I visited a start-up that will fly blood from one base to rural clinics, where the roads wash out. They need a fixed-wing delivery drone that drops its box at the clinic and comes home without landing there. They want sixty aircraft in the first year. The first must serve clinics within months, and they expect to change its shape as they learn.

What they need:

- **Load:** 1.5 kg in a padded box, 280 x 150 mm and 130 mm high with its folded paper parachute. The box must stay aboard if power fails.
- **Trip:** 150 km there and back at 100 km/h, so 1.5 h in the air. The base has mains power but no fuel store.
- **Mass:** 15 kg at most at take-off.
- **Storage:** fully assembled, in a rack bay 2.2 m wide, 2.2 m deep and 0.5 m high.
- **Launch:** they have a launcher. Its carriage pushes forward on two points 236 mm apart, one each side of the body, and steadies the body between guides 200 mm apart. It accelerates at 6 g and lets go at 100 km/h.
- **Recovery:** there is no runway. A 5 mm line strung across the flight path catches the aircraft, which then drops on a cushion. It may pass 0.3 m too high or too low, and the line may pull up to 15 degrees to either side. The stop reaches 15 g.
- **Failures:** one stopped motor or one jammed control surface must not bring it down.
- **Turnaround:** ready to fly again ten minutes after the catch.
- **Handling:** one person carries it through doorways to the launcher. The propellers must survive knocks on the way.
- **Weather:** it lives outdoors and flies in rain.

## Design

**What the flight asks for**

I estimate 13.6 kg at take-off. That gives these load cases:

- Catch: 13.6 x 15 x 9.81 = 2.0 kN on the line.
- Launch: 13.6 x 6 x 9.81 = 800 N, so 400 N at each push point.
- Cruise: with a lift-to-drag ratio of 11 and 61 % of the battery's power reaching the air, 133 N / 11 x 27.8 m/s / 0.61 = 550 W.

**1. No lift rotors**

The site already has a launcher and a line. Four 380 mm lift rotors would need about 2.8 kW to hover at 15 kg. Two minutes of that takes 93 Wh, a tenth of the battery, before their own mass is counted. So the aircraft is a plain high-wing aeroplane, 1,960 mm in span, with about 0.36 m² of wing. At 100 km/h the lift coefficient is 133 / (473 Pa x 0.36) = 0.8. That is high, but a larger wing costs drag and rack space.

**2. Two pushers, not one**

One motor would be simpler, but its failure ends the flight. Two 229 mm propellers stand 320 mm apart behind the wing, clear of the tail boom. In cruise each motor gives about 275 W x 0.85 / 1,152 rad/s = 0.20 N m, against 0.4 N m rated.

**3. A battery that comes off**

Charging 0.9 kWh in ten minutes would take 5.4 kW, six times the cells' capacity per hour. Instead, the section behind the nose is the battery, held by four M5 screws and joined by a floating plug.

- It has 96 cells of 3.6 V and 2.6 Ah, or 899 Wh: 1.63 h at 550 W.
- Twelve groups in series give 43.2 V. Six would double the 46 A peak.
- A foam nose, 20 mm thick or more except at its glue slots, takes the knocks in front of it.

**4. The box leaves through the belly**

Two doors carry the box. Shut, each servo crank rests on a stop 4 degrees past dead centre, so the box's weight holds the door shut without power. In the worst case, half the box hangs at a door's free edge: 7.4 N x 89 mm = 0.66 N m at the hinge. Door and crank both have a lever of about 25 mm, so the servo sees no more than that, against 1.1 N m rated. The bay liner widens downward, so the box comes free of it as it drops.

**5. Catching the line**

A rod with a barbed tip swings 60 degrees down from the rear of the body.

- **Reach:** the throat lies 969 mm from the pivot, so it hangs 969 x sin 60 - 133 = 706 mm below the belly. The brief's window is 600 mm. The throat's mouth is 6.5 mm wide for the 5 mm line.
- **Pivot place:** on the tail end, a 60-degree pull would bend the boom with 1,732 N x 0.46 m = 800 N m. That is 1,250 MPa in a 30 x 1 mm tube. So the pivot sits on a 7075 frame at the rear of the body. The frame bears on the solid tail cone from the front, and a pull aft presses them together.
- **Slanting pull:** 15 degrees gives 518 N sideways at the tip, which no 8 mm rod survives in bending. A swivel lets the rod follow by 40 degrees to either side. With the rod still 60 degrees down, the pull asks atan(tan 15 / cos 60) = 28 degrees of it, and 38 if the aircraft comes in with its nose 10 degrees up. At a stop of 20 degrees the rod would bend. The side guides end just short of the swung rod.
- **Rod:** 7075 tube, 8 x 1 mm. At the cross-pin holes, 2,000 N / 16 mm² = 125 MPa. The pin's bearing on the walls governs: 2,000 N / 6 mm² = 333 MPa, against a yield of about 500 MPa.
- **Drive:** air on the lowered rod and its wider tip gives about 3.2 N x 0.5 m = 1.6 N m. The servo drive is rated at 1.8 N m, and a sprung saver yields at 3.5 N m to spare the gears.

**6. Eight control surfaces**

Each wing has two ailerons and each fin of the V-tail two ruddervators, each with its own servo. A conventional tail would need three fins and six surfaces for the same cover. The V also rises away from the hook. Inner and outer pairs have separate current-limited supplies, so one jammed servo can't stop the other pairs. The largest aileron needs about 473 Pa x 0.021 m² x 0.054 m x 0.3 = 0.16 N m, against 0.3 N m rated.

**7. Wing structure**

An 18 x 1.5 mm 7075 tube runs through both wings. At 1 g the bending moment at the body is 24 N m, or 81 MPa. At 5 g it is 405 MPa, still below the yield of about 500 MPa. A 12 mm tube carries on toward each tip and overlaps the main one by 95 mm. Polycarbonate skins, 1.1 mm thick, lie on printed ribs and webs.

**8. Shells that can change**

Moulded laminate would be lighter, but every change of shape needs a new mould. At sixty a year, with changes expected, I print the sculpted shells in PA12. The pod's walls are 2 mm thick.

**9. A carrying frame that stays on the ground**

Fixed propeller guards would cost drag for 150 km. Instead, an aluminium channel with a handle carries two plywood-and-plastic rings. It latches on a dowel in the body and lifts off aft and up. The blades turn between the plywood walls, about 19 mm inside the plastic bands.

The weight hangs on a fixed yellow grip, screwed to the channel over the balance point. With the frame on, I put that point 25 mm behind the wing's quarter chord. That is about 40 mm behind the grip's middle, as the latch's lever leaves no room further aft. So the hand belongs at the grip's rear end, and even then the tail hangs a little low. The handle behind the grip is only the latch's lever. It lies about 0.1 m behind the quarter chord, so the nose would hang low from it, and a lift further forward would strain the latch open.

**Making**

- Nylon powder printing: pod, wing roots, ribs, fins, control surfaces, covers, nacelles, battery caps. Openings let the powder out.
- Vacuum forming: four wing skins, each an open half-shell that leaves its form.
- Moulding: the foam nose.
- Laser cutting: plywood frames and guard plates, aluminium horns and door links, steel launch lugs (then bent).
- Milling and turning: hook parts, firewalls, spinners.
- Sawing: spars, boom, hook rod, guard channel, hinge wires.
- Bought: 11 servos, motors, controllers, propellers, cells, satellite receiver, modem, fasteners.

**Assembly and service**

1. Build the plywood chassis with its three large servos and the boards, then close the pod sides round it.
2. Fit doors, links, front frame and hinge wires. Bond on the pod's rear.
3. Bolt on the hook's clevis, pin the hook in it and join it to the servo's link.
4. Fit the boom, with the tail leads inside, and the tail.
5. Thread the wing parts on the spars, bond the skins, and fit surfaces, servos and nacelles. Bolt the wing down with four M5 screws. Its leads have slack, so it can be lifted and unplugged.
6. Fit propellers, battery and carrying frame.

Servo covers, wing tips and fin caps are screwed on. Taking off a tip or cap frees the hinge wire behind it.

**Check against the brief**

| Target | Verdict |
|---|---|
| Box of 1.5 kg | Met: over 3 mm clear each side at the box's rim, below the parachute |
| Box held without power | Met by the cranks' position |
| 150 km, 1.5 h | To be tested: 1.63 h calculated, on an assumed drag and with the cells run flat. Climb, wind, electronics and ageing must still go into the sum; if it then falls under 1.5 h, the battery must grow |
| 15 kg | Not shown: the estimate of 13.6 kg leaves 1.4 kg, and the stronger motors take some of that. Their mass is to be added, and the first aircraft weighed |
| Rack bay | Met: 1.96 x 1.98 x 0.42 m with the carrying frame on |
| Launcher | Fits, at 197 mm over the side catches. The lugs' 12 N m twist (400 N x 30 mm) is to be tested |
| Line, 0.6 m window, 15 degrees | Window met, with 0.71 m. The swivel's 40 degrees cover the 28 that a 15-degree pull asks with the rod fully down, and the 38 with the nose 10 degrees up, but run out at 11. The attitude at the catch is to be measured, and the swivel opened further if it is steeper. Whether the rod swings over fast enough in the snatch is to be tested |
| 15 g stop | To be tested, above all with the hook fully down, where the clevis levers on two M4 bolts, whose pull must be worked out first. The drop on the cushion is open too: how high is it, and how soft is the cushion? |
| One motor stopped | Missed by the sum, and to be tested: 461 W continuous at the shaft, against about 470 W for cruise, before the lone propeller's extra losses. Both motors need a higher continuous rating, at the higher speed where one propeller gives the thrust of two, to be worked out with those losses; they will weigh more |
| One surface jammed | To be tested in flight |
| Ten minutes | To be tested |
| Carried by one person through doorways, propellers unharmed | Missed at ordinary doorways, and to be tested: 15.0 kg hangs on one fixed grip, over the balance point. The rings meet knocks at the rim, but don't keep fingers out from front or rear: the red arming switch, without which the motors get no current, must stay off until the frame is lifted off. Hung level, a span of 1.96 m passes no ordinary doorway. How wide and high are yours? On edge, the span stands 1.96 m tall. To go through on edge, the frame needs a second grip, whose place is to be worked out: the weight then hangs about 0.13 m beside the channel |
| Rain | To be tested: the nacelles drain, but cooling air passes through motors that are only varnished. If water harms them, they need sealed windings. How nylon and polycarbonate last in the sun is also to be tested |
| Sixty a year, first within months | To be tested. Shaped tools are few: nose mould, skin forms, bending forms and jigs |

Two more weak spots stay open. With a maximum lift coefficient of 1.2, the stall comes at about 81 km/h, which leaves little margin at release. That lift is to be measured, and the wing must grow if it falls short. And the battery's monitor can't stop a discharge in flight: a short in the main leads is left to the fuse, which can't break one between the cells and itself. That needs a second fuse, in the loop between the two bricks.

The model that follows has neither the stronger motors, the second grip nor the second fuse yet. I hold back its release for them.

design.py (build123d, millimetres) builds the pieces and their assembly, and ends with product, the parts list, where each made piece names the folder of its shop programs. Its other words: bodies: what moves as one, the first standing still; joins: how the copies of a body hold; joints: a tree, each at 0 in the pose drawn; stops: copies that meet at the end of a range; loops: pins that close a linkage; springs: their two ends; cables: drawn only; order: each copy with the way it comes from, and how far; show: about six seconds of the product at work; stands: false if it is held, hung or bolted down; yearly: how many are made in a year; spec: the ratings, loads, sizes and flows of such a product; drives: what moves each axis; tools: tool points with their payload; balances: it walks, flies, swims or balances. Part 1 of 5:

FILE: design.py
"""Fixed-wing delivery drone with twin pusher propellers, V-tail, belly doors and tailhook, wearing its guard frame.

x runs along the left wing, y aft from the nose, z up from the belly.
"""

import math
from collections import namedtuple
from functools import cache
from itertools import accumulate

from build123d import *


ADD, CUT, KEEP = Mode.ADD, Mode.SUBTRACT, Mode.INTERSECT
SIDES = (1, -1)  # left, right
BOND = 0.15  # glue line
LEAD_IN = 0.4  # chamfer at the mouth of a fit
PLY_THIN, PLY, PLY_THICK = 3, 4, 6

# ---- Screws and their holes
SMALL_PILOT, SMALL_CLEAR = 1.7, 2.4  # tapping screws 2.2
PILOT, CLEAR = 2.2, 3.2  # tapping screws 2.9
M3_CLEAR, M4_CLEAR, M5_CLEAR = 3.4, 4.5, 5.5

# ---- Pod: a box section with round shoulders and a flared chine
POD_WALL = 2
POD_X, POD_TOP, SHOULDER_R = 88, 236, 24
FLARE_Z, FLARE_R = 64, 20
CHINE_X, CHINE_Z, CHINE_R = 97, 18, 14
BELLY_X, BELLY_R = 35, 60
BATTERY_Y, POD_Y, REAR_Y, CONE_Y, CONE_END = 187, 323, 700, 962, 1040  # stations of the seams
BACK_TOP = 190
POD_BACK = [(POD_Y, POD_TOP), (360, 238), (401, 245), (450, 243), (520, 234), (563, 226), (600, 213), (640, 196), (666, BACK_TOP), (REAR_Y, BACK_TOP)]  # y, top
# y, half width, bottom, top, how far the section has become an ellipse
NOSE_ROWS = [(0, 4, 112, 122, 1), (2, 14, 102, 132, 0.95), (8, 26, 91, 143, 0.85), (22, 41, 75, 159, 0.7), (45, 56, 55, 179, 0.5),
             (80, 70, 33, 201, 0.3), (120, 80, 14, 219, 0.15), (155, 86, 4, 231, 0.05), (BATTERY_Y, POD_X, 0, POD_TOP, 0)]
REAR_ROWS = [(REAR_Y, POD_X, 0, BACK_TOP, 0), (720, 85, 5, BACK_TOP, 0.05), (745, 81, 12, BACK_TOP, 0.12), (790, 72, 28, BACK_TOP, 0.25),
             (845, 60, 52, BACK_TOP, 0.4), (905, 46, 83, BACK_TOP, 0.55), (CONE_Y, 32, 112, BACK_TOP, 0.7)]
CONE_ROWS = [REAR_ROWS[-1], (985, 27, 133, 189, 0.85), (1005, 22, 147, 188, 0.95), (CONE_END, 17, 153, 187, 1)]
# The nose is a crush zone of foam, 20 thick and more. Its hollow: y, half width, bottom, top, fullness
NOSE_ROOM = [(64, 4, 112, 124, 2.5), (70, 20, 92, 144, 2.5), (96, 42, 62, 174, 3), (140, 59, 35, 202, 3.6), (BATTERY_Y + 1, 68, 22, 214, 4)]
NOSE_RIB, NOSE_RIBS_Z = (83, 16, 3), (56, 106, 156)  # half span, depth and thickness of the battery's ribs, on which it sits
CONE_SEAM = 0.8  # width of the groove between shell and tail cone
POD_VENT, POD_VENT_Y, POD_VENTS = (12, 3), 332, ((16, 0, 0), (93, 38, 90))  # slots ahead of the doors: x, z and the turn about y
SEAM_FLANGE, SEAM_SPANS = (2, 6), ((343, 399), (615, 650))  # the centre shell's halves are glued on these
LAP_Y = 670  # the rear shell's lip reaches into the centre shell up to here
HATCH, HATCH_AT, HATCH_SLOPE = (60, 116), (0, 848, 54.8), 26  # under the hook's servo
HATCH_SCREWS, HATCH_SEAT, HATCH_GAP = (-50, 50), -2.7, 0.3
HUMP_ROWS = [(762, 4, 184, 192), (772, 20, 172, 201), (800, 33, 162, 212), (845, 35, 158, 217), (900, 27, 162, 210), (935, 16, 174, 199), (955, 4, 184, 192)]
HUMP_WALL, HUMP_SCREWS, HUMP_SEAT = 1.2, (778, 932), 194
RECEIVER, RECEIVER_Y, RECEIVER_Z = (38, 48, 12), 835, 191
CATCH_Y, CATCH_Z, CATCH_PLATE, CATCH_PITCH, CATCH_LENGTH = 686, 120, (15, 100, 2.5), 82, 56
LUG_Y, LUG_Z, LUG_WIDTH, LUG_HEIGHT, LUG_REACH, LUG_TIP, LUG_T, LUG_R = 357, 113, 28, 42, 46, 18, 3, 3
LUG_HOLES = [(y, z) for y in (-7, 7) for z in (17, 34)]
LUG_PAD_X, LUG_PAD_END, LUG_PAD_PLAY = 76, 403, 0.5  # the pad behind a lug follows the liner up to the deck, and spreads the launch's twist along it
SWITCH_X, SWITCH_Y, SWITCH_Z, SWITCH_TILT = (54, 28), 381, 242.6, 12  # arming and power: ahead of the wing, far from the propellers
SWITCH_D, SWITCH_HEAD, SWITCH_DEPTH, SWITCH_TABS, SWITCH_PANEL = 12, 14, 18, 5, 2  # panel push button M12 x 0.75
GASKET_T, GASKET_SQUEEZE, GASKET_WALL = 3, 1, 2  # closed-cell foam at both ends of the wing's saddle
FRONT_GASKET_Z, REAR_GASKET = (227, 244.5), ((9, 72), (-3, 5))  # foot and the pod's top; x and z in the wing's frame

# ---- Frames and deck
BAY_Y = (341.5, 661)  # between the two frames
DECK_Z, LEDGE = 157, 4
DECK_TOP = DECK_Z + PLY_THIN
LONGERON_X, LONGERON_TOP, LONGERON_TAB = 15.5, 182, (130, 148)
TAIL_FRAME_T = 6
TAIL_FRAME_Y = CONE_Y - TAIL_FRAME_T
LOOM_HOLE, LOOM_X, LOOM_Z = 16, 50, 171
LINER_X, LINER_FOOT, LINER_Y, LINER_Z, LINER_T, LINER_R = 78.4, 88.2, (343, 633), 32, 1, 12  # it widens downward, out to the pod's sides
BOX_STOP_X, BOX_STOP_Z, BOX_STOP_TAB, BOX_BAR, BOX_PLAY = 26, (5, 150), (100, 140), (140, 16, 85), 2  # they keep the box from sliding at launch and capture
PLUG, PLUG_POLE, PLUG_Z = (34, 12), 10, 208
PLUG_EAR, PLUG_FLOAT = 25, 1  # the plug floats on two bushes, and finds the socket of any battery
WIDE_WASHER = (9, 0.8, 3.2)  # ISO 7093 M3
SPACER_FLATS, SPACER_H, BOARD_T, BOARD_MARGIN = 5.5, 8, 1.6, 4
HEAD_ROOM = 7  # in the liner, for the heads of the screws under the deck
POWER_BOARD, POWER_AT = (60, 218), (50.5, 447)  # its front end lies in a slot of the front frame; every screw and plug is under the wing's opening
POWER_HOLES = [(s * (POWER_BOARD[0] / 2 - BOARD_MARGIN), y) for s in SIDES for y in (BOARD_MARGIN - POWER_BOARD[1] / 2, -36)]
FLIGHT_BOARD, FLIGHT_AT = (60, 110), (-50.5, 463)
MONITOR_BOARD, MONITOR_Z = (90, 80), 198
Plug = namedtuple("Plug", "at turn poles pitch")
PLUG_HEIGHTS = {1.25: 4, 2: 6, 3: 10, 7.2: 15}  # by pitch: JST GH, JST PH, Micro-Fit in two rows, XT60
POWER_PLUGS = {"battery": Plug((0, -101), 0, 2, 7.2), "left motor": Plug((0, -62), 0, 2, 7.2), "right motor": Plug((0, -72), 0, 2, 7.2), "flight computer": Plug((0, -36), 0, 16, 3),
               "doors": Plug((15, -47.5), 0, 6, 3), "hook": Plug((1.5, -47.5), 0, 4, 3), "arming switch": Plug((-11, -48), 0, 4, 2), "power switch": Plug((-22, -48), 0, 2, 2)}
FLIGHT_PLUGS = {"power": Plug((6.5, -47), 180, 16, 3), "left wing": Plug((21, -28), 270, 10, 3), "right wing": Plug((21, -3), 270, 12, 3), "tail": Plug((21, 25), 270, 14, 3),
                "modem": Plug((-14.5, -49), 180, 4, 1.25), "battery": Plug((-21.5, -37), 180, 5, 1.25), "receiver": Plug((2, 49), 0, 6, 1.25)}
MONITOR_PLUGS = {"left": Plug((39, 0), 270, 7, 1.25), "right": Plug((-39, 0), 270, 8, 1.25), "signal": Plug((0, 28), 0, 6, 1.25), "thermistors": Plug((0, -30), 0, 6, 2)}
FUSE, FUSE_X, FUSE_Z, FUSE_POLE = (44, 12, 14), -46, 216, 14  # on the rear cap, in the plus lead
AIRSPEED_SENSOR = (14, 20, 7)
MODEM, MODEM_AT = (34, 56, 14), (-53, 374)

# ---- Battery: twelve groups of eight cells in series
CAP_T, CAP_RIB, CAP_RIM, CAP_LIP, SPIGOT, SPIGOT_PLAY = 3, 4.5, 4, 6, 14, 0.5
CASE_T, CASE_GAP, SEAM_STRIP = 0.8, 2, 20
CASE_SCREWS_Z = (80, 140, 200)  # along both seams; the case comes off for the fuse and the monitor
CASE_SCREW_Y, CASE_VENT, CASE_VENTS = (POD_Y - BATTERY_Y) / 2 - CAP_RIM - CAP_LIP / 2, 5, ((18, -45), (18, 45))  # the cells vent through the belly
CELL_D, CELL_L, CELL_PITCH, CELL_COLUMNS, CELL_ROWS = 18.4, 65, 20, 6, 8
CELL_X, CELL_Y, CELL_Z = 1.5, (BATTERY_Y + POD_Y) / 2, 106  # inner ends, and the middle of a brick
COLUMNS_Y = [CELL_Y + CELL_PITCH * ((CELL_COLUMNS - 1) / 2 - column) for column in range(CELL_COLUMNS)]  # from the rear
HOLDER, HOLDER_T, HOLDER_X = (129.6, 168), 2, (13, 55)
STRIP_T, STRIP_W, STRIP_H, STRIP_TAB, DIVIDER_T = 0.3, 14, 154, 13, 1
TAP_FUSE, TAP_LAP = (2.7, 2.7, 6.1), 1.5  # one stands on each strip, at the start of its sense lead
THERMISTOR, THERMISTOR_X, THERMISTORS = (8, 5, 2.5), 28, ((1, 1), (1, 4), (-1, 2))  # on top cells: brick and column
BATTERY_SCREW_Y, BATTERY_SCREW_Z = POD_Y + 8, (80, 195)
BATTERY_PAD, BATTERY_SLEEVE, BATTERY_PAD_PLAY = (6, 18), (8, 6, 5.3), 0.3  # the pod's wall is so thick and high round a steel sleeve

# ---- Belly doors
DOOR_Y, DOOR_GAP = (347.5, 654.5), 0.4
DOOR_HINGE, DOOR_WIRE, KNUCKLE = (89, 23), 3, 8.4
DOOR_RIBS, DOOR_RIB_TOP = (375, 450, 535, 610), 22
DOOR_BOX_X, DOOR_BOX_WALL = (50, 84), 1.2  # a closed box brings the load along the door to its horn
DOOR_PIN, DOOR_SERVO, DOOR_CRANK, DOOR_CRANK_ANGLE = (64, 45), (62, 100), 25, -2  # shut, the crank lies on a stop 4 degrees past dead centre
DOOR_CRANK_PIN = (DOOR_SERVO[0] - DOOR_CRANK * math.sin(math.radians(DOOR_CRANK_ANGLE)), DOOR_SERVO[1] + DOOR_CRANK * math.cos(math.radians(DOOR_CRANK_ANGLE)))
DOOR_LINK = math.dist(DOOR_PIN, DOOR_CRANK_PIN)
DOOR_CRANK_SWING = 160  # it opens the door 90 degrees
WIRE_SCREW = (DOOR_HINGE[0] - 3.1, DOOR_HINGE[1] + 3.1)  # its washer covers the end of the hinge wire
PAYLOAD, PAYLOAD_Y = (150, 280, 118), 492

# ---- Standard servos and their flat links
SERVO, SERVO_AXIS, SERVO_UP, SERVO_EARS, SERVO_EAR_T = (40.4, 20, 36.7), 10.1, 10, 54.5, 2.5
SERVO_HOLES = [(SERVO_AXIS - SERVO[0] / 2 + x, y) for x in (-24.75, 24.75) for y in (-5, 5)]
SERVO_ARM_TOP, SERVO_ARM_T, SERVO_ARM_W = 16, 4, 7  # the arm's outer face above the underside of the ears
SAVER_D, SAVER_TOP, SAVER_SEAT, SPLINE_D, SPLINE_TOP = 17, 24, 17.4, 5.9, 15.4
LINK_T, LINK_W, LINK_BUSH_D, LINK_BUSH_L, LINK_BUSH_BORE, LINK_PLAY = 2, 8, 4.5, 2.3, 3.1, 0.06
DOOR_LINK_Y = BAY_Y[1] - SERVO_ARM_TOP

# ---- Wing. Its frame has y = 0 on the aileron hinge line and z = 0 on the chord plane.
Foil = namedtuple("Foil", "plan thickness camber hinge_z")  # plan rows: x, leading edge, chord
ROOT_X, KINK_X, TIP_X = 208, 608, 912
WING = Foil(((ROOT_X, -159, 219), (KINK_X, -139, 187), (TIP_X, -90, 118)), 0.125, 0.02, 2)
TIP_ROWS = [WING.plan[-1], (930, -85, 112), (950, -74, 99), (968, -56, 79), (980, -32, 54)]
WING_AT, INCIDENCE = (0, 560, 216), 2.5
SADDLE_Y = (401, 563)
SKIN_T, SKIN_END = 1.1, -4.5
CORE = SKIN_T + BOND
SHELL, SHOULDER = 1.4, 10
SPAR_D, SPAR_WALL, SPAR_AT, SPAR_X = 18, 1.5, (-73, 3.7), 616
TIP_SPAR_D, TIP_SPAR_AT, TIP_SPAR_L, TIP_SPAR_SWEEP = 12, (521, -102, 2.7), 300, 6.5  # it begins beside the main spar, and laps it by 95
WEB_Y, RIBS_X, BAY_X = -12, (320, 420, 812), (520, 700)
RIB_T, STRINGER_T, NOSE_STRIP, STRINGERS_Y = 2, 1, 5, (-128, -106, -84, -62, -37)  # webs under the skins, 25 apart at most
PEG_D, PEG_L, PEG_AT = 4, 5, (-31, 3)  # they clock the frames on their spars
BAY_RIB = 6  # ribs of the servo frame
AILERON_LUGS = (BAY_X[0] + BAY_RIB / 2, KINK_X, BAY_X[1] - BAY_RIB / 2)
TIP_SCREW = (TIP_X - SHOULDER / 2, -64)  # the tip comes off, and frees the hinge wire
WAY_Y, WAY_D = -20, 8  # cable way through the ribs
WING_BOLT_X, WING_BOLT_Y, WING_BOLT_SEAT, WING_INSERT_TOP = 74, (-115, -28), 5, -11
JOINER_D, JOINER_L, JOINER_AT = 6, 60, (-14, 3)
ROOT_WINDOW, COAMING = ((3, 17), (-58, -34)), -3  # it opens between the longerons, clear of the boards, and has a rim up to this height
ROOT_DRAINS = ((100, -95), (100, -45))
STANDPIPE, GROMMET = (20, 25), (12, 8, 1.5, 16, 2)  # round the leads to a nacelle: diameter, top; hole, bore, panel, flange and its height
WING_HATCH = ((526, 691), (-66, -16))
SENSOR_HATCH, SENSOR_AT = ((497, 515), (-49, -26)), (506, -37.5, 1)  # the airspeed sensor lies under the same cover
WING_COVER = [(492, -13, 6), (492, -52, 10), (530, -70, 10), (697, -70, 6), (697, -13, 6)]
PYLON_X, PYLON_Y, PYLON_CHORD, PYLON_DROP, PITOT_Z, PITOT_D, PITOT_L = 432, -62, 62, -42, -29, 4, 22
HOSE_Y, STATIC_HOSE_Y, HOSE_D, HOSE_HOLE, LAMP_Y = -45, -31, 4, 7, -38
STATIC_PORT, STATIC_D = (-16, -24), 2  # y and z; it goes through both faces of the pylon
SEAL_Y, SEAL_T = (-13, -0.5), 0.2  # film over the ailerons' hinge gap

# ---- Control surfaces and their drives; sizes from the hinge line
HINGE_WIRE, HINGE_LUG, SURFACE_GAP, SURFACE_WALL = 2, 3, 0.5, 0.9
AILERON_GAP, KNUCKLE_PITCH, FUNNEL = 2, 60, 1.2  # at root and tip, where an aileron can grow and the wing flex; the wire finds each knuckle by a funnel
EYE, EYE_MOUTH = 1.6, 1.9  # a pushrod's hole is countersunk on both sides, so that the Z-bend passes
WING_HORN, FIN_HORN = 33, 21  # from the cut between two surfaces to their horns
HORN_R, HORN_TILT, HORN_T, HORN_AFT = 16, 20, 1.5, 14
HORN_PIN = (HORN_R * math.sin(math.radians(HORN_TILT)), -HORN_R * math.cos(math.radians(HORN_TILT)))
PUSHROD, PUSHROD_D, PUSHROD_R, PUSHROD_JOG, PUSHROD_TAIL = 34, 1.5, 3, 4.15, 5.5
PUSHROD_PATH = [(PUSHROD_JOG, -PUSHROD_TAIL), (PUSHROD_JOG, 0), (-PUSHROD_JOG, 0), (-PUSHROD_JOG, PUSHROD), (PUSHROD_JOG, PUSHROD), (PUSHROD_JOG, PUSHROD + PUSHROD_TAIL)]
THIN_SERVO = ((5.5, 39.5), (-22, 8), (-5, 5))  # from its arm and axis
THIN_LUGS, THIN_LUG_T = ((14, -26), (43.5, -7)), 2
BLISTER_ROWS = [(-64, 2, -9, -3), (-60, 6, -14, 2), (-52, 10, -19, 7), (-42, 11.5, -21, 9), (-18, 11, -21, 9)]
BOOT_END, BOOT_TOP, COVER_T, COVER_SEAT = -6, -8.6, 1, -7.2

# ---- Nacelles and propellers
MOTOR_X, MOTOR_Z, FIREWALL_Y = 160, 281, 631
NACELLE_D, NACELLE_WALL = 44, 1.4  # 3 clear round the motor's bell
NACELLE_ROWS = [(422, 2, 229, 237, 2.2), (427, 8, 222, 244, 2.2), (440, 13, 214, 255, 2.2), (465, 18, 206, 271, 2.3), (500, 20.5, 205, 287, 2.4), (535, 21.5, 213, 298, 2.4),
                (559, 22, 226, 302, 2.3), (580, 22, 246, 303, 2.2), (598, 22, 253, 303, 2.2), (630, 22, 254, 303, 2.2), (641, 22, 259, 303, 2)]
NACELLE_SCREWS, NACELLE_WAY = [(x, y, seat) for x in (-8, 8) for y, seat in ((-100, 14), (-30, 8))], -50
SHELL_SCREWS, SHELL_SEAT = ((441, 243), (484, 267), (533, 283)), 3  # they hold the two halves together
INLET = [(445, 250, 1.5), (470, 247, 3), (469, 267, 4)]
SCUPPER_D, SCUPPERS_Y = 4, (-128, -37, -10)  # rain leaves each part of the floor at its lowest place
SHIELD_Y, SHIELD_Z, PHASE_Z = (593, 624), (260.2, 261.2), 258  # the phase leads run under a shield
AIR_D, AIR_R, AIR_ANGLES = 5, 14, [22.5 + 45 * k for k in range(8)]  # the cooling air goes through the motor, and leaves by the firewall
CONTROLLER, CONTROLLER_Y, CONTROLLER_Z = (11, 50, 24), 564, 268
MOTOR_D, MOTOR_L, MOTOR_PCD = 35, 36, 25  # 3536 outrunner: four M3 on 25, M6 propeller stud
FIREWALL_D, FIREWALL_SPIGOT, FIREWALL_T, FIREWALL_BORE = 39, 10, 11.5, 15
WASHER_AT, WASHER_D, WASHER_T, HUB_T, HUB_BORE, STUD_END = 14.5, 32, 5.5, 10, 6.1, 41
SPINNER_D, SPINNER_L, SPINNER_NOSE, SPINNER_THREAD, SPINNER_DRILL = 30, 22, 5, 12.5, 16
PROP_D, PROP_PITCH = 229, 190
BLADE_ROWS = [(7, 11, 6), (20, 16, 4), (40, 23, 3), (65, 23, 2.4), (90, 17, 1.7), (106, 11, 1.2), (PROP_D / 2, 5, 0.8)]  # radius, chord, thickness
PROP_ANGLES = (0, 90)

# ---- Boom and tail. A fin's frame is like the wing's, with x from the foot of the V.
BOOM_D, BOOM_WALL, BOOM_Z, BOOM_Y = 30, 1, 170, (965, 1425)
BOOM_KEY, BOOM_SHOULDER = (4, 8), 24  # a slot in the top of each end takes a key; the bore of the shoulder in the cone guards the leads
CONE_SCREW_Y, CONE_SCREW_R, CONE_SCREW_ANGLES = 975, 29, (-20, -42, -138, -160)  # they go through the cone into the boom
FIN_ROOT, FIN_SPLIT, FIN_TIP, FIN_BEND = 30, 148, 264, 275
FIN = Foil(((FIN_ROOT, -132, 161), (135, -110, 140), (FIN_BEND, -68, 99)), 0.14, 0, 0)
FIN_AT, DIHEDRAL, FIN_WALL, FIN_END = (0, 1474, 164), 44, 1, -5.8
FIN_CAP_H, FIN_CAP_TOP, FIN_CAP_EYE = 38, (-49, 78), (32, 2)
CAP_SCREW = (FIN_TIP - SHOULDER / 2, -42)  # the cap comes off, and frees the hinge wire
FIN_HATCH = ((77, 219), (-65, -16))
FIN_COVER = [(50, -13, 4), (50, -112, 8), (135, -96, 30), (225, -69, 6), (225, -13, 4)]
TAIL_D, TAIL_Y = 35, (1335, 1516)
SKID = [(1420, 158, 0), (1462, 133, 12), (1498, 135, 8), (1508, 160, 0)]
SKID_X, BUFFER_Y, FORKS_Y, FORK_Z, TAIL_LAMP = (9, 12), 1476, (1350, 1405), 151, (8, 34)
FORK_PATH = [(-11, -25), (-6, 0), (6, 0), (11, -25)]

# ---- Tailhook; root and tip are drawn with x along the rod and y up
HOOK_Y, HOOK_Z, HOOK_REACH = 1000, 133, 978
HOOK_ROD_D, HOOK_SOCKET, HOOK_ROD = 8, 8.1, (42, 954)
FERRULE, HUB_R, FERRULE_X, TIP_START, CROSS_PIN, CROSS_PINS = 12, 8, (24, 66), 932, 3, (56, 944)
SWIVEL_X, SWIVEL_BORE, SWIVEL_SWING, SWIVEL_WASHER = 30, 4.1, 40, (9, 0.8, 4.3)  # the rod swings sideways after the line, and isn't bent
SWIVEL_SHOULDER, SWIVEL_THREAD, SWIVEL_HEAD = (4, FERRULE), (3, 7), (7, 3)  # a shoulder screw, plain through fork and tongue: diameters and lengths
TONGUE_T, TONGUE_END, FORK_END, FORK_R = 5, 35.7, 35.9, 0.8
TONGUE_BEVEL = (32.66, 1)  # from here at the tongue's sides to this half width at its end; at the end of the swing the side corners meet the floor of the fork
FORK_GAP = TONGUE_T + 2 * SWIVEL_WASHER[1]
BARB = [(TIP_START, 6, 0), (TIP_START, -6, 0), (955, -6, 3), (962, 3, 2.7), (973, 3, 2.7), (944, -26, 1.5), (948, -30, 1.5),
        (HOOK_REACH + 2, 2, 4), (HOOK_REACH - 1, 9, 4), (959, 9, 10), (951, 6, 10)]
THROAT = (969, 0)  # where the rope pulls, in line with the rod
HOOK_CRANK, HOOK_CRANK_ANGLE, HOOK_SERVO_Y = 15, 30, 850
HOOK_CRANK_PIN = (-HOOK_CRANK * math.sin(math.radians(HOOK_CRANK_ANGLE)), HOOK_CRANK * math.cos(math.radians(HOOK_CRANK_ANGLE)))
HOOK_PIN_D, BUSH_OD, BUSH_L, BUSH_FLANGE = 6, 10, 6, (14, 2)
CLEVIS_W, CLEVIS_GAP, CLEVIS_BASE, CLEVIS_Z, CLEVIS_BOLTS = 26, 16.2, 6, (115, 140), (121.5, 133.5)
HOOK_PIN_FIT, PIN_HEAD, PIN_GROOVE, PIN_L = HOOK_PIN_D - 0.05, (9, 2), (5, CLEVIS_W + 0.2, CLEVIS_W + 1), CLEVIS_W + 2.7  # groove: diameter, from, to
GUIDE_T, GUIDE_SCREWS, GUIDE_TIP = 2, ((974, 124), (984, 125)), (1013, 109)  # they end short of the rod when it is swung out
HOOK_LINK_X = -LONGERON_X + SERVO_ARM_TOP

# ---- Guard frame, which is lifted off before flight
STRUT, STRUT_WALL, STRUT_OPEN, STRUT_LIP, STRUT_Y, STRUT_Z = (35, 33), 2, 19, 6, (338, 1180), 267
STRUT_SLOT, STRUT_PITCH, STRUT_FIRST, STRUT_SLOTS = (24, 11), 47, 359, 18
GUARD_R, GUARD_IN, GUARD_Y, GUARD_END, BAND_T, BAND_END = 133, 118, (634, 677), -55, 1, 156
GUARD_RISE = 9  # the front ring rises so far while it passes the blades, and is relieved for it
BRIDGE_X, BRIDGE_Z = 54, (237, 329)
STAY_ANGLES, STAY_W, STAY_TAB = (-12, 85, 140, 192), 22, 10
HANDLE_Y, HANDLE_NOSE, HANDLE_X, GRIP_Y, GRIP_Z = (546, 627), 534, 24, (534, 599), 348
CARRY_Y, CARRY_D, CARRY_POST = (382.5, 523.5), 20, 14  # the fixed grip: its posts stand between the strut's slots
LATCH_Y, LATCH_Z, LATCH_SWING, LATCH_T, LATCH_BORE = 598, 283, 17, 4, 5.2  # the handle is a sprung lever about this bolt
DOWEL_D, DOWEL_L, DOWEL_Z, DOWEL_EAR = 6, 40, 203, 7.5  # its hook takes a dowel in the longerons
LATCH_SHANK, LATCH_ARM, LATCH_SLOT_Y = (-11.2, -3.2), 29, (562, 610)  # from the bolt; and the slot in the pod's back
SPRING_X, SPRING_POSTS, SPRING_D, SPRING_WIRE = 21, ((510, 277), (540, 305)), 5.5, 0.6  # posts on the strut and on the handle
LOCK_AT, LOCK_PIN, LOCK_TRAVEL, LOCK_BODY = (560, 291), 4, 4, (8, 10)  # a plunger in the left cheek locks the handle to the strut
LOCK_X = STRUT[0] / 2 + 0.5 + LOCK_BODY[1]
HANDLE_SLOT = (601, 304, 28, 5)  # in each cheek: y, z, length, width
STRUT_HOLES = [(LATCH_BORE, LATCH_Y, LATCH_Z), (CLEAR, *SPRING_POSTS[0]), (LOCK_PIN + 0.2, *LOCK_AT)]
FOOT_Y, FOOT_TONGUES, RAMP_X, RAMP_Y = (505, 612), ((505, 517), (590, 606)), (2.4, 7), (588, 606)  # tongues and ramps
BOX_Y, BOX_X, BOX_Z, BOX_FORK_Y, BOX_BOLT_Y = (1027, 1188), 27, (246, 306), (1043, 1049), 1148
KEEPER_AT, KEEPER_W, KEEPER_SWING, KEEPER_SLEEVE, KEEPER_STOP = (18, 256), 18, 150, (7, 8, 5.1), 8
GUARD_WAY = (0, 0.91, 0.41)  # it comes off aft and up, clear of the propellers
KEEPER_WASHER, KEEPER_PLATE = (13, 2.4, 7), (15, 1, 5.3)  # rubber, squeezed 0.4 under a wide washer: the keeper opens with 6 N


# ======================================================================== shapes that many pieces use

def block(xs, ys, zs, mode=ADD):
    with Locations(tuple(sum(span) / 2 for span in (xs, ys, zs))):
        Box(*(abs(b - a) for a, b in (xs, ys, zs)), mode=mode)


def post(d, start, end, mode=ADD):
    start, end = Vector(start), Vector(end)
    with Locations(Plane((start + end) / 2, z_dir=end - start)):
        Cylinder(d / 2, (end - start).length, mode=mode)


def bore(d, start, end):
    post(d, start, end, CUT)


def lead_in(d, at, inward, size=LEAD_IN):
    with Locations(Plane(at, z_dir=inward)):
        Cone(d / 2 + size, d / 2, size, align=(Align.CENTER, Align.CENTER, Align.MIN), mode=CUT)


def both(half):
    return -half, half


def polar(r, degrees, about=(0, 0)):
    return about[0] + r * math.cos(math.radians(degrees)), about[1] + r * math.sin(math.radians(degrees))


def corner_arcs(corners, inset=0):
    """Start, middle and end of each corner (u, v, radius) of a polygon; inset moves them in, if it runs anticlockwise."""
    arcs = []
    for before, (u, v, r), after in zip(corners[-1:] + corners[:-1], corners, corners[1:] + corners[:1]):
        p = Vector(u, v)
        a, b = (p - Vector(before[:2])).normalized(), (Vector(after[:2]) - p).normalized()
        half = math.atan2(a.cross(b).Z, a.dot(b)) / 2
        normals = [Vector(-w.Y, w.X) for w in (a, (a + b).normalized(), b)]
        centre = p - a * r * math.tan(abs(half)) + normals[0] * math.copysign(r, half)
        arcs.append([centre + n * (inset - math.copysign(r, half)) for n in normals])
    return arcs


def outline(corners, inset=0):
    """The face inside a polygon with round corners."""
    arcs, edges = corner_arcs(corners, inset), []
    for arc, following in zip(arcs, arcs[1:] + arcs[:1]):
        if (arc[2] - arc[0]).length > 1e-6:
            edges.append(Edge.make_three_point_arc(*arc))
        edges.append(Edge.make_line(arc[2], following[0]))
    face = Face(Wire(edges))
    return face if face.normal_at().Z > 0 else -face


def across(y):
    """The plane across the aircraft at station y: its u is x, its v is z, and it faces forward."""
    return Plane.XZ.offset(-y)


def faired(rows, count):
    """Rows at even steps, on curves that pass through the given ones and never overshoot them."""
    steps = [math.hypot(b[0] - a[0], max(abs(v - u) for u, v in zip(a[1:4], b[1:4]))) for a, b in zip(rows, rows[1:])]
    rates = [[(v - u) / h for u, v in zip(a, b)] for a, b, h in zip(rows, rows[1:], steps)]
    slopes = [rates[0], *([2 * p * q / (p + q) if p * q > 0 else 0 for p, q in zip(a, b)] for a, b in zip(rates, rates[1:])), rates[-1]]
    out = []
    for i in range(count):
        s, k = i * sum(steps) / (count - 1), 0
        while k < len(steps) - 1 and s > steps[k]:
            s, k = s - steps[k], k + 1
        t, h = s / steps[k], steps[k]
        out.append([(1 + 2 * t) * (1 - t) ** 2 * a + t * (1 - t) ** 2 * h * p + t * t * (3 - 2 * t) * b + t * t * (t - 1) * h * q
                    for a, b, p, q in zip(rows[k], rows[k + 1], slopes[k], slopes[k + 1])])
    return out


def hollowed(rows, wall):
    """The rows (y, half width, bottom, top, ...) of the room inside a wall; where no room is left they are dropped."""
    out = []
    for k, row in enumerate(rows):
        a, b = rows[max(k - 1, 0)], rows[min(k + 1, len(rows) - 1)]
        w, low, high = (wall * math.hypot(1, (b[i] - a[i]) / (b[0] - a[0])) for i in (1, 2, 3))
        if row[1] - w > 2.5 and row[3] - row[2] - low - high > 5:
            out.append((row[0], row[1] - w, row[2] + low, row[3] - high, *row[4:]))
    return out


def oval(y, half, bottom, top, fullness=2.5):
    """A section across y: fullness 2 is an ellipse, more is squarer."""
    points = []
    for k in range(24):
        c, s = polar(1, 15 * k - 90)
        r = (abs(c) ** fullness + abs(s) ** fullness) ** (-1 / fullness)
        points.append((half * r * c, y, (top + bottom) / 2 + (top - bottom) / 2 * r * s))
    return Wire([Edge.make_spline(points, periodic=True, parameters=list(range(25)))])


def streamlined(rows, count, wall=0):
    rows = faired(rows, count)
    return Solid.make_loft([oval(*row) for row in (hollowed(rows, wall) if wall else rows)])


def pod_corners(top):
    left = [(BELLY_X, 0, BELLY_R), (CHINE_X, CHINE_Z, CHINE_R), (POD_X, FLARE_Z, FLARE_R), (POD_X, top, SHOULDER_R)]
    return left + [(-x, z, r) for x, z, r in reversed(left)]


def pod_prism(ys, inset=0, top=POD_TOP):
    return Solid.extrude(across(ys[0]) * outline(pod_corners(top), inset), (0, ys[1] - ys[0], 0))


@cache
def pod_hull(inset=0):
    """The pod from the battery to the rear seam; the room inside it runs out past both ends."""
    rows = faired(POD_BACK, 40)
    rows[0][0] -= inset
    rows[-1][0] += inset
    return Solid.make_loft([across(y) * outline(pod_corners(top), inset).outer_wire() for y, top in rows])


def blend_points(half, bottom, top, ellipse, full_top, inset=0):
    """Points round the pod's section, scaled to these sizes and turned part of the way into an ellipse."""
    arcs, points = corner_arcs(pod_corners(full_top), inset), []
    for arc, following in zip(arcs, arcs[1:] + arcs[:1]):
        bend, line = Edge.make_three_point_arc(*arc), Edge.make_line(arc[2], following[0])
        for edge, count in ((bend, 3 if bend.length > 8 else 1), (line, 6 if line.length > 80 else 3)):
            points += [edge @ (k / count) for k in range(count)]
    out = []
    for p in points:
        u, v = p.X / (POD_X - inset), (p.Y - full_top / 2) / (full_top / 2 - inset)
        f = 1 - ellipse + ellipse / math.hypot(u, v)
        out.append((half * u * f, (top + bottom) / 2 + (top - bottom) / 2 * v * f))
    return out, [0, *accumulate((b - a).length for a, b in zip(points, points[1:] + points[:1]))]


def blended(rows, full_top, count, wall=0):
    """Nose and rear of the pod. With a wall: the room inside, which runs out past open ends."""
    rows, sections = faired(rows, count), []
    for y, *row in hollowed(rows, wall) if wall else rows:
        points, run = blend_points(*row, full_top, wall)
        y += 0.3 * bool(wall) * ((y >= rows[-1][0] - 1e-6) - (y <= rows[0][0] + 1e-6))
        sections.append(Wire([Edge.make_spline([(x, y, z) for x, z in points], periodic=True, parameters=run)]))
    return Solid.make_loft(sections)


def foil_z(foil, u, chord, side):
    """Height of the upper (1) or lower (-1) face at the share u of the chord: a four-digit NACA section with a blunt edge."""
    half = 5 * foil.thickness * (0.2969 * u ** 0.5 - 0.126 * u - 0.3516 * u ** 2 + 0.2843 * u ** 3 - 0.1036 * u ** 4)
    camber = foil.camber * (1 - ((u - 0.4) / (0.4 if u < 0.4 else 0.6)) ** 2)
    return (camber + side * half) * chord + side * 0.45 * u ** 4


def station(foil, x):
    """x, leading edge and chord there."""
    a, b = foil.plan[:2] if x < foil.plan[1][0] else foil.plan[1:]
    return tuple(u + (v - u) * (x - a[0]) / (b[0] - a[0]) for u, v in zip(a, b))


def face_z(foil, x, y, side):
    _, lead, chord = station(foil, x)
    return foil_z(foil, (y - lead) / chord, chord, side)


def foil_edge(foil, row, side, inset, aft):
    x, lead, chord = row
    points = [Vector(x, lead + inset, 0)]
    for k in range(1, 13):
        u = aft * (k / 12) ** 2
        z = foil_z(foil, u, chord, side)
        inward = Vector(0, (foil_z(foil, u + 1e-5, chord, side) - z) / (1e-5 * chord), -1).normalized() * side
        points.append(Vector(x, lead + u * chord, z) + inward * inset)
    ends = [Vector(0, 0, side * abs(points[1].Z)), (points[-1] - points[-2]) * 1.04]
    return Edge.make_spline(points, ends, parameters=list(range(13)), scale=False)


def foil_wire(foil, row, inset=0, side=0, skirt=0):
    """A whole section, or its upper or lower half with a skirt past the chord plane. Inner sections stop short of the trailing edge."""
    aft = 0.86 if inset > 0 or side else 1
    if not side:
        upper, lower = (foil_edge(foil, row, s, inset, aft) for s in SIDES)
        return Wire([upper, Edge.make_line(upper @ 1, lower @ 1), lower])
    edge = foil_edge(foil, row, side, inset, aft)
    nose, tail = edge @ 0, edge @ 1
    path = [tail, Vector(tail.X, tail.Y, -side * skirt), *([nose + Vector(0, -0.06 * skirt, -side * skirt)] if skirt else []), nose]
    return Wire([edge, *(Edge.make_line(a, b) for a, b in zip(path, path[1:]))])


@cache
def panel(foil, xs, inset=0, side=0, skirt=0):
    """The wing or a fin between two stations."""
    stations = [xs[0], *(x for x, _, _ in foil.plan[1:2] if xs[0] < x < xs[1]), xs[1]]
    return Solid.make_loft([foil_wire(foil, station(foil, x), inset, side, skirt) for x in stations], ruled=True)


@cache
def centre_panel(xs, inset=0):
    """The wing inboard of the ailerons, where its chord is constant."""
    return Solid.extrude(Face(foil_wire(WING, (xs[0], *WING.plan[0][1:]), inset)), (xs[1] - xs[0], 0, 0))


def ahead_of(y):
    """Keeps what lies ahead of y."""
    split(bisect_by=across(y))


def other_hand(part):
    with BuildPart() as mirrored:
        add(mirror(part, about=Plane.YZ, mode=Mode.PRIVATE))
    return mirrored.part


def board_holes(size):
    return [(sx * (size[0] / 2 - BOARD_MARGIN), sy * (size[1] / 2 - BOARD_MARGIN)) for sx in SIDES for sy in SIDES]


BOARD_Z = DECK_TOP + SPACER_H
POWER_PLACE, FLIGHT_PLACE = Pos(*POWER_AT, BOARD_Z) * Rot(0, 0, 180), Pos(*FLIGHT_AT, BOARD_Z)
BOARD_POSTS = [*((POWER_AT[0] - x, POWER_AT[1] - y) for x, y in POWER_HOLES), *((FLIGHT_AT[0] + x, FLIGHT_AT[1] + y) for x, y in board_holes(FLIGHT_BOARD))]
HATCH_PLACE = Pos(HATCH_AT) * Rot(180 + HATCH_SLOPE, 0, 0)  # z points out of the belly
SWITCH_PLACES = [Pos(x, SWITCH_Y, SWITCH_Z) * Rot(SWITCH_TILT, 0, 0) for x in SWITCH_X]
FRONT_GASKET_Y = SADDLE_Y[0] + 0.2 + GASKET_SQUEEZE - GASKET_T  # the faces of their walls; the rear one in the wing's frame
REAR_GASKET_Y = SADDLE_Y[1] - WING_AT[1] - 0.8 - GASKET_SQUEEZE + GASKET_T
CONE_SCREW_PLACES = [Location(Plane((x, CONE_SCREW_Y, BOOM_Z + z), z_dir=(x, 0, z))) for angle in CONE_SCREW_ANGLES for x, z in [polar(CONE_SCREW_R, angle)]]
TIP_SPAR_PLACE = Pos(TIP_SPAR_AT) * Rot(0, 0, TIP_SPAR_SWEEP)  # x runs along it
WING_PLACE = Pos(WING_AT) * Rot(-INCIDENCE, 0, 0)
FIN_PLACES = {1: Pos(FIN_AT) * Rot(0, 180 + DIHEDRAL, 0), -1: Pos(FIN_AT) * Rot(0, 180 - DIHEDRAL, 0)}  # the right fin lies along +x of its frame, the left along -x


# ======================================================================== pod

def make_nose_cap():
    half, depth, t = NOSE_RIB
    with BuildPart() as nose:
        add(blended(NOSE_ROWS, POD_TOP, 22))
        add(streamlined(NOSE_ROOM, 10), mode=CUT)
        with BuildSketch(across(BATTERY_Y)):
            with Locations(*[(0, z) for z in NOSE_RIBS_Z]):
                Rectangle(2 * half + 1, t + 1.2)
        extrude(amount=depth / 2, taper=3, mode=CUT)
    return nose.part


def liner_section(inset):
    half = [(LINER_FOOT - inset, LINER_Z, 0), (LINER_X - 0.92 * inset, DECK_Z - BOND - inset, LINER_R - inset)]
    return outline(half + [(-x, z, r) for x, z, r in reversed(half)])


@cache
def pod_centre():
    inner = POD_X - POD_WALL
    with BuildPart() as lug_pads:
        for s in SIDES:
            block((s * LUG_PAD_X, s * POD_X), (BAY_Y[0], LUG_PAD_END), (LUG_Z + 10, DECK_Z - 0.1))
        with BuildSketch(across(LUG_PAD_END)):
            add(liner_section(-LUG_PAD_PLAY))
        extrude(amount=LUG_PAD_END - BAY_Y[0], mode=CUT)
    with BuildPart() as flanges:
        for ys in SEAM_SPANS:
            block(both(SEAM_FLANGE[0]), ys, (BACK_TOP - 10, 260))
        add(pod_hull(POD_WALL / 2).moved(Pos(0, 0, -SEAM_FLANGE[1])), mode=CUT)
    with BuildPart() as fittings:
        for s in SIDES:
            block((s * (inner - LEDGE), s * POD_X), BAY_Y, (DECK_Z - 3, DECK_Z - 0.1))  # ledge for the deck
            for ys in ((BAY_Y[0], DOOR_Y[0] - DOOR_GAP), (DOOR_Y[1] + DOOR_GAP, BAY_Y[1])):
                block((s * (DOOR_HINGE[0] - 7), s * CHINE_X), ys, (0, DOOR_HINGE[1] + 7))  # hinge lugs
            for z in BATTERY_SCREW_Z:
                block((s * (POD_X - BATTERY_PAD[0]), s * POD_X), (POD_Y, BAY_Y[0]), (z - BATTERY_PAD[1] / 2, z + BATTERY_PAD[1] / 2))
            x, z = DOOR_CRANK_PIN
            block((s * (x + SERVO_ARM_W / 2 + 0.03), s * POD_X), (DOOR_LINK_Y + 0.3, DOOR_LINK_Y + SERVO_ARM_T + 1), (z - 5, z + 3))  # stop for the door's crank
            block((s * (POD_X + 0.5), s * CHINE_X), BAY_Y, (DOOR_HINGE[1] + 3, LINER_Z + 10))  # it stiffens the edge of the opening
            with Locations(WING_PLACE):
                block((s * (inner - 6), s * POD_X), (-156, 0), (-13, 0))  # saddle rail
                for y in WING_BOLT_Y:
                    block((s * (WING_BOLT_X - 7), s * POD_X), (y - 7, y + 7), (WING_INSERT_TOP - 11, 0))
        block(both(POD_X), (FRONT_GASKET_Y - GASKET_WALL, FRONT_GASKET_Y), (FRONT_GASKET_Z[0] - 1, 260))
        with Locations(WING_PLACE):
            block(both(POD_X), (REAR_GASKET_Y, REAR_GASKET_Y + GASKET_WALL), (REAR_GASKET[1][0] - 1, 20))
        add(lug_pads.part)
        add(flanges.part)
        add(pod_hull(POD_WALL / 2), mode=KEEP)
    with BuildPart() as saddle:
        with Locations(WING_PLACE):
            add(centre_panel(both(CHINE_X)))
            block(both(CHINE_X), (-165, 10), (1, 50))
        block(both(CHINE_X + 1), SADDLE_Y, (BACK_TOP, 280), KEEP)
    with BuildPart() as openings:
        block(both(CHINE_X), (DOOR_Y[0] - DOOR_GAP, DOOR_Y[1] + DOOR_GAP), (-1, DOOR_HINGE[1] + 2.5))
        block(both(RAMP_X[1] + 0.4), LATCH_SLOT_Y, (DOWEL_Z, POD_TOP))  # for the guard's latch; rain runs aft between the longerons, and out past the doors
        for s in SIDES:
            x, z = s * DOOR_HINGE[0], DOOR_HINGE[1]
            post(KNUCKLE + 2.8, (x, DOOR_Y[0] - DOOR_GAP, z), (x, DOOR_Y[1] + DOOR_GAP, z))
            post(DOOR_WIRE + 0.2, (x, BAY_Y[0] - 1, z), (x, BAY_Y[1] + 1, z))
            post(PILOT, (s * WIRE_SCREW[0], BAY_Y[0] - 1, WIRE_SCREW[1]), (s * WIRE_SCREW[0], DOOR_Y[0], WIRE_SCREW[1]))
            with BuildSketch(*[Plane(Pos(s * x, POD_VENT_Y, z) * Rot(0, turn, 90)) for x, z, turn in POD_VENTS]):
                SlotOverall(*POD_VENT)
            extrude(amount=4, both=True)
            for y, z in LUG_HOLES:
                post(4, (s * LUG_PAD_X, LUG_Y + y, LUG_Z + z), (s * CHINE_X, LUG_Y + y, LUG_Z + z))  # heat-set inserts
            for z in BATTERY_SCREW_Z:
                post(BATTERY_SLEEVE[0] + 0.1, (s * (POD_X - BATTERY_PAD[0] - 1), BATTERY_SCREW_Y, z), (s * CHINE_X, BATTERY_SCREW_Y, z))
            for z in (-CATCH_PITCH / 2, 0, CATCH_PITCH / 2):
                post(CLEAR, (s * (inner - 2), CATCH_Y, CATCH_Z + z), (s * CHINE_X, CATCH_Y, CATCH_Z + z))
            with Locations(WING_PLACE):
                for y in WING_BOLT_Y:
                    post(6, (s * WING_BOLT_X, y, WING_INSERT_TOP - 12), (s * WING_BOLT_X, y, 0))  # heat-set inserts
    with BuildPart() as pod:
        add(pod_hull())
        add(pod_hull(POD_WALL), mode=CUT)
        add(fittings.part)
        add(saddle.part, mode=CUT)
        with Locations(*SWITCH_PLACES):  # flat seats for the switches and their nuts
            post(SWITCH_D + 7, (0, 0, -SWITCH_PANEL), (0, 0, -1))
            post(SWITCH_HEAD + 1, (0, 0, -1), (0, 0, 0))
            bore(SWITCH_D + 0.2, (0, 0, -SWITCH_PANEL), (0, 0, 1))
            bore(SWITCH_HEAD + 2, (0, 0, 0), (0, 0, 1))
            bore(SWITCH_D + 6, (0, 0, -SWITCH_PANEL - 1), (0, 0, -SWITCH_PANEL))
        add(openings.part, mode=CUT)
    return pod.part


def half_of(part, s):
    with BuildPart() as half:
        add(part)
        split(bisect_by=Plane.YZ, keep=Keep.TOP if s > 0 else Keep.BOTTOM)
    return half.part


def make_pod_side_left():
    return half_of(pod_centre(), 1)


def make_pod_side_right():
    return half_of(pod_centre(), -1)


def make_front_gasket():
    low, top = FRONT_GASKET_Z
    with BuildPart() as gasket:
        with BuildSketch():
            add(outline(pod_corners(top), POD_WALL + 0.3))
            split(bisect_by=Plane.XZ.offset(-low), keep=Keep.BOTTOM)
        extrude(amount=GASKET_T)
    return gasket.part


def make_rear_gasket():
    return flat_plate(*(b - a for a, b in REAR_GASKET), GASKET_T, 2)


def boom_key(y, inward):
    """It enters the slot in an end of the boom, which stops at y."""
    w, length = BOOM_KEY
    with BuildSketch(Plane.XY.offset(BOOM_Z + BOOM_D / 2 - 2)) as key:
        with Locations((0, y + inward * (length - w) / 2)):
            SlotCenterToCenter(length - 0.5, w - 0.2, rotation=90)
    extrude(key.sketch, amount=2.6)


@cache
def rear_shell():
    with BuildPart() as shell:
        add(blended(REAR_ROWS, BACK_TOP, 12))
        add(blended(REAR_ROWS, BACK_TOP, 12, POD_WALL), mode=CUT)
    return shell.part


def hatch_prism(gap):
    return HATCH_PLACE * Pos(0, 0, -25) * flat_plate(HATCH[0] - 2 * gap, HATCH[1] - 2 * gap, 35, 12 - gap)

def make_pod_rear():
    """Shell and tail cone in one, so that the pull of the hook and the moment of the boom run into the walls."""
    lip, inner = POD_WALL + BOND, POD_X - POD_WALL - BOND
    with BuildPart() as collar:
        add(pod_prism((LAP_Y, REAR_Y + 0.5), lip, BACK_TOP))
        add(pod_prism((REAR_Y, REAR_Y + 2), 0.9, BACK_TOP))
        add(pod_prism((LAP_Y, REAR_Y + 2), lip + POD_WALL, BACK_TOP), mode=CUT)
        for s in SIDES:
            for z in (-CATCH_PITCH / 2, 0, CATCH_PITCH / 2):
                post(8, (s * (inner - 10), CATCH_Y, CATCH_Z + z), (s * (inner - 1), CATCH_Y, CATCH_Z + z))
                bore(PILOT, (s * (inner - 11), CATCH_Y, CATCH_Z + z), (s * POD_X, CATCH_Y, CATCH_Z + z))
    with BuildPart() as cone:
        add(blended(CONE_ROWS, BACK_TOP, 8))
        bore(BOOM_SHOULDER, (0, CONE_Y - 1, BOOM_Z), (0, CONE_END, BOOM_Z))
        bore(BOOM_D + 0.2, (0, BOOM_Y[0], BOOM_Z), (0, CONE_END + 1, BOOM_Z))
        lead_in(BOOM_D + 0.2, (0, CONE_END, BOOM_Z), (0, -1, 0), 0.8)
        boom_key(BOOM_Y[0], 1)
        with Locations(*CONE_SCREW_PLACES):
            bore(CLEAR, (0, 0, BOOM_D / 2 - 1 - CONE_SCREW_R), (0, 0, 0))
            bore(6, (0, 0, 0), (0, 0, 16))
        block(both(CLEVIS_W / 2 + 4.5), (CONE_Y - 1, HOOK_Y + 3), (90, HOOK_Z + 7), CUT)  # room for the clevis
        block(both(CLEVIS_W / 2 + 0.5), (CONE_Y - 1, CONE_END + 1), (90, HOOK_Z + HOOK_CRANK + 5), CUT)
        y, z = HOOK_Y + HOOK_CRANK_PIN[0], HOOK_Z + HOOK_CRANK_PIN[1]
        bore(6.5, (0, y, z), (POD_X, y, z))  # for the key of the link's screw
    with BuildPart() as seam:
        block(both(POD_X), (CONE_Y + 0.2, CONE_Y + 0.2 + CONE_SEAM), (90, POD_TOP))
        add(blended(CONE_ROWS, BACK_TOP, 8, CONE_SEAM / 2), mode=CUT)
    with BuildPart() as rear:
        add(rear_shell())
        add(hatch_prism(0), mode=CUT)
        add(cone.part)
        add(seam.part, mode=CUT)
        add(collar.part)
        with Locations(HATCH_PLACE):
            for s, y in zip((-1, 1), HATCH_SCREWS):  # lugs for the hatch
                block(both(6), (y - s * 6, y + s * 16), (HATCH_SEAT - 10.3, HATCH_SEAT - 2))
                block(both(6), (s * HATCH[1] / 2, y + s * 16), (HATCH_SEAT - 2, -1.9))
                bore(PILOT, (0, y, HATCH_SEAT - 11), (0, y, 0))
        block(both(RECEIVER[0] / 2 - 4), (RECEIVER_Y - RECEIVER[1] / 2, RECEIVER_Y + RECEIVER[1] / 2), (BACK_TOP - 3, RECEIVER_Z))  # level pad for the receiver
        for y in HUMP_SCREWS:
            post(7, (0, y, BACK_TOP - 4), (0, y, HUMP_SEAT - 2))
            bore(SMALL_PILOT, (0, y, BACK_TOP - 5), (0, y, HUMP_SEAT))
        bore(8, (0, RECEIVER_Y - 36, BACK_TOP - 5), (0, RECEIVER_Y - 36, BACK_TOP + 2))  # the receiver's lead
        bore(4, (0, REAR_Y + 8, -1), (0, REAR_Y + 8, 8))  # drain
    return rear.part


def make_belly_hatch():
    with BuildPart() as hatch:
        add(rear_shell())
        add(hatch_prism(HATCH_GAP), mode=KEEP)
        with Locations(*[HATCH_PLACE * Pos(0, y) for y in HATCH_SCREWS]):
            post(10, (0, 0, HATCH_SEAT - 2), (0, 0, -1.2))
            bore(CLEAR, (0, 0, -6), (0, 0, 2))
            bore(6, (0, 0, HATCH_SEAT), (0, 0, 2))
    return hatch.part


def make_antenna_cover():
    with BuildPart() as room:
        add(streamlined(HUMP_ROWS, 14, HUMP_WALL))
        for y in HUMP_SCREWS:
            bore(8, (0, y, HUMP_SEAT - 2), (0, y, 220))  # leaves the screw bosses
    with BuildPart() as cover:
        add(streamlined(HUMP_ROWS, 14))
        add(room.part, mode=CUT)
        add(blended(REAR_ROWS, BACK_TOP, 12).moved(Pos(0, 0, 0.1)), mode=CUT)
        for y in HUMP_SCREWS:
            bore(SMALL_CLEAR, (0, y, BACK_TOP), (0, y, 220))
            bore(5, (0, y, HUMP_SEAT), (0, y, 220))
    return cover.part


def make_side_catch_plate():
    with BuildPart() as plate:
        with BuildSketch():
            SlotOverall(CATCH_PLATE[1], CATCH_PLATE[0], rotation=90)
            with GridLocations(0, CATCH_PITCH / 2, 1, 3):
                Circle(CLEAR / 2, mode=CUT)
        extrude(amount=CATCH_PLATE[2])
        chamfer(plate.faces().sort_by(Axis.Z)[-1].outer_wire().edges(), 1)
    return plate.part


def make_side_catch():
    """It only steadies the pod in the launcher's carriage; the lugs take the push."""
    with BuildPart() as catch:
        with BuildSketch(Plane.XY.offset(3)):
            with BuildLine():
                ThreePointArc((-CATCH_LENGTH / 2, 1.5), (0, 5), (CATCH_LENGTH / 2, 1.5))
                Polyline((CATCH_LENGTH / 2, 1.5), (CATCH_LENGTH / 2, 0), (-CATCH_LENGTH / 2, 0), (-CATCH_LENGTH / 2, 1.5))
            make_face()
        revolve(axis=Axis((0, 0, 3), (1, 0, 0)))
        split(bisect_by=Plane.XY)
        bore(CLEAR, (0, 0, -1), (0, 0, 9))
        bore(6, (0, 0, 3.5), (0, 0, 9))
    return catch.part


def make_launch_lug():
    """x along the pod, y up from the arm's underside, z out from the pod's side."""
    with BuildPart() as lug:
        with BuildSketch(Plane.YZ):
            add(outline([(LUG_HEIGHT, 0, 0), (LUG_HEIGHT, LUG_T, 0), (LUG_T, LUG_T, LUG_R), (LUG_T, LUG_REACH, 0), (0, LUG_REACH, 0), (0, 0, LUG_R + LUG_T)]))
        extrude(amount=LUG_WIDTH / 2, both=True)
        with BuildSketch():
            add(outline([(-LUG_WIDTH / 2, -1, 0), (LUG_WIDTH / 2, -1, 0), (LUG_WIDTH / 2, LUG_HEIGHT, 5), (-LUG_WIDTH / 2, LUG_HEIGHT, 5)]))
            with Locations(*LUG_HOLES):
                Circle(M3_CLEAR / 2, mode=CUT)
        extrude(amount=LUG_REACH, mode=KEEP)
        with BuildSketch(Plane.XZ):
            add(outline(lug_arm(-1, 0)))
        extrude(amount=-LUG_HEIGHT, mode=KEEP)
    return lug.part


def lug_arm(start, shift):
    """Corners of the lug's arm, which tapers outside the bend."""
    half = [(LUG_WIDTH / 2, start, 0), (LUG_WIDTH / 2, 12 + shift, 0), (LUG_TIP / 2, LUG_REACH + shift, 4)]
    return half + [(-x, z, r) for x, z, r in reversed(half)]


def make_front_frame():
    with BuildPart() as frame:
        with BuildSketch():
            add(outline(pod_corners(POD_TOP), POD_WALL + BOND))
            with Locations((0, PLUG_Z)):
                Rectangle(PLUG[0] + 2 * PLUG_FLOAT + 0.4, PLUG[1] + 2 * PLUG_FLOAT + 0.4, mode=CUT)
                with GridLocations(2 * PLUG_EAR, 0, 2, 1):
                    Circle(CLEAR / 2, mode=CUT)
            with Locations((POWER_AT[0], BOARD_Z + BOARD_T / 2)):
                Rectangle(POWER_BOARD[0] + 3, BOARD_T + 0.2, mode=CUT)  # it holds both edges of the power board
                RectangleRounded(POWER_BOARD[0] - 22, 8, 2, mode=CUT)
            with Locations(*[(s * POD_X, z) for s in SIDES for z in BATTERY_SCREW_Z]):
                Rectangle(2 * (BATTERY_PAD[0] + BOND), BATTERY_PAD[1] + 2 * BOND, mode=CUT)
            with Locations(*[(s * (LONGERON_X + PLY / 2), (DECK_TOP + LONGERON_TOP) / 2) for s in SIDES]):
                Rectangle(PLY + 0.2, LONGERON_TOP - DECK_TOP + 0.2, mode=CUT)
            with Locations((0, 85)):
                with GridLocations(72, 58, 2, 2):
                    RectangleRounded(56, 42, 10, mode=CUT)
            for s in SIDES:  # for the doors' wires and the screws that keep them in
                ends = [Vector(s * x, z) for x, z in (DOOR_HINGE, WIRE_SCREW)]
                SlotCenterPoint(tuple((ends[0] + ends[1]) / 2)[:2], tuple(ends[0])[:2], DOOR_WIRE + 0.4, mode=CUT)
        extrude(amount=PLY)
    return frame.part


def make_front_box_stop():
    return flat_plate(*BOX_BAR[:2], PLY_THICK, 3)


def make_rear_box_stop():
    """Drawn in the aircraft's y and z. It guides the box down past the doors' horns and links."""
    front, frame, (low, high) = PAYLOAD_Y + PAYLOAD[1] / 2 + BOX_PLAY, BAY_Y[1], BOX_STOP_Z
    with BuildPart() as stop:
        with BuildSketch():
            add(outline([(front, low + 12, 20), (front + 5, low, 2), (front + 12, low, 2), (frame, BOX_STOP_TAB[0] - 12, 0), (frame, BOX_STOP_TAB[0], 0), (frame + PLY, BOX_STOP_TAB[0], 0), (frame + PLY, BOX_STOP_TAB[1], 0),
                         (frame, BOX_STOP_TAB[1], 0), (frame, high, 0), (front, high, 3)]))
        extrude(amount=PLY_THICK)
    return stop.part


def servo_window():
    """The window and bolt holes for a standard servo, about its output."""
    with BuildSketch() as window:
        with Locations((SERVO_AXIS - SERVO[0] / 2, 0)):
            Rectangle(SERVO[0] + 0.5, SERVO[1] + 0.5)
        with Locations((SERVO_AXIS, 0)):
            Circle(2.5)  # its lead passes here
        with Locations(*SERVO_HOLES):
            Circle(CLEAR / 2)
    return window.sketch


def make_bay_frame():
    window = servo_window()
    with BuildPart() as frame:
        with BuildSketch():
            add(outline(pod_corners(BACK_TOP), POD_WALL + BOND))
            with Locations(*[(s * (LONGERON_X + PLY / 2), (DECK_TOP + BACK_TOP) / 2) for s in SIDES]):
                Rectangle(PLY + 0.2, BACK_TOP - DECK_TOP + 0.2, mode=CUT)
            with Locations(*[(s * BOX_STOP_X, sum(BOX_STOP_TAB) / 2) for s in SIDES]):
                Rectangle(PLY_THICK + 0.2, BOX_STOP_TAB[1] - BOX_STOP_TAB[0] + 0.2, mode=CUT)
            with Locations(*[(s * LOOM_X, LOOM_Z) for s in SIDES]):
                SlotOverall(2 * LOOM_HOLE, LOOM_HOLE, mode=CUT)
            with Locations((0, LOOM_Z)):
                Circle(LOOM_HOLE / 2 + 2, mode=CUT)
            with Locations(*[Location((s * DOOR_SERVO[0], DOOR_SERVO[1]), -90) for s in SIDES]):
                add(window, mode=CUT)
            with Locations((0, 55)):
                RectangleRounded(80, 66, 14, mode=CUT)
        extrude(amount=PLY)
    return frame.part


def make_deck():
    with BuildPart() as deck:
        with BuildSketch():
            with Locations((0, sum(BAY_Y) / 2)):
                Rectangle(2 * (POD_X - POD_WALL - BOND), BAY_Y[1] - BAY_Y[0] - 0.2)
                with GridLocations(0, 76, 1, 4):
                    SlotOverall(60, 20, rotation=90, mode=CUT)
            with Locations(*BOARD_POSTS):
                Circle(CLEAR / 2, mode=CUT)
            with Locations(*[(s * LOOM_X, (LINER_Y[1] + BAY_Y[1]) / 2 - 8) for s in SIDES]):
                Circle(3, mode=CUT)  # drains
        extrude(amount=PLY_THIN)
    return deck.part


def make_bay_liner():
    """Smooth walls with draft: they lead the box in, and neither box nor parachute can hang on them."""
    with BuildPart() as liner:
        with BuildSketch(across(LINER_Y[1])):
            add(liner_section(0))
            add(liner_section(LINER_T), mode=CUT)
        extrude(amount=LINER_Y[1] - LINER_Y[0])
        for x, y in BOARD_POSTS:
            if abs(x) < LINER_X - LINER_R:
                bore(HEAD_ROOM, (x, y, DECK_Z - 3), (x, y, DECK_Z))
    return liner.part
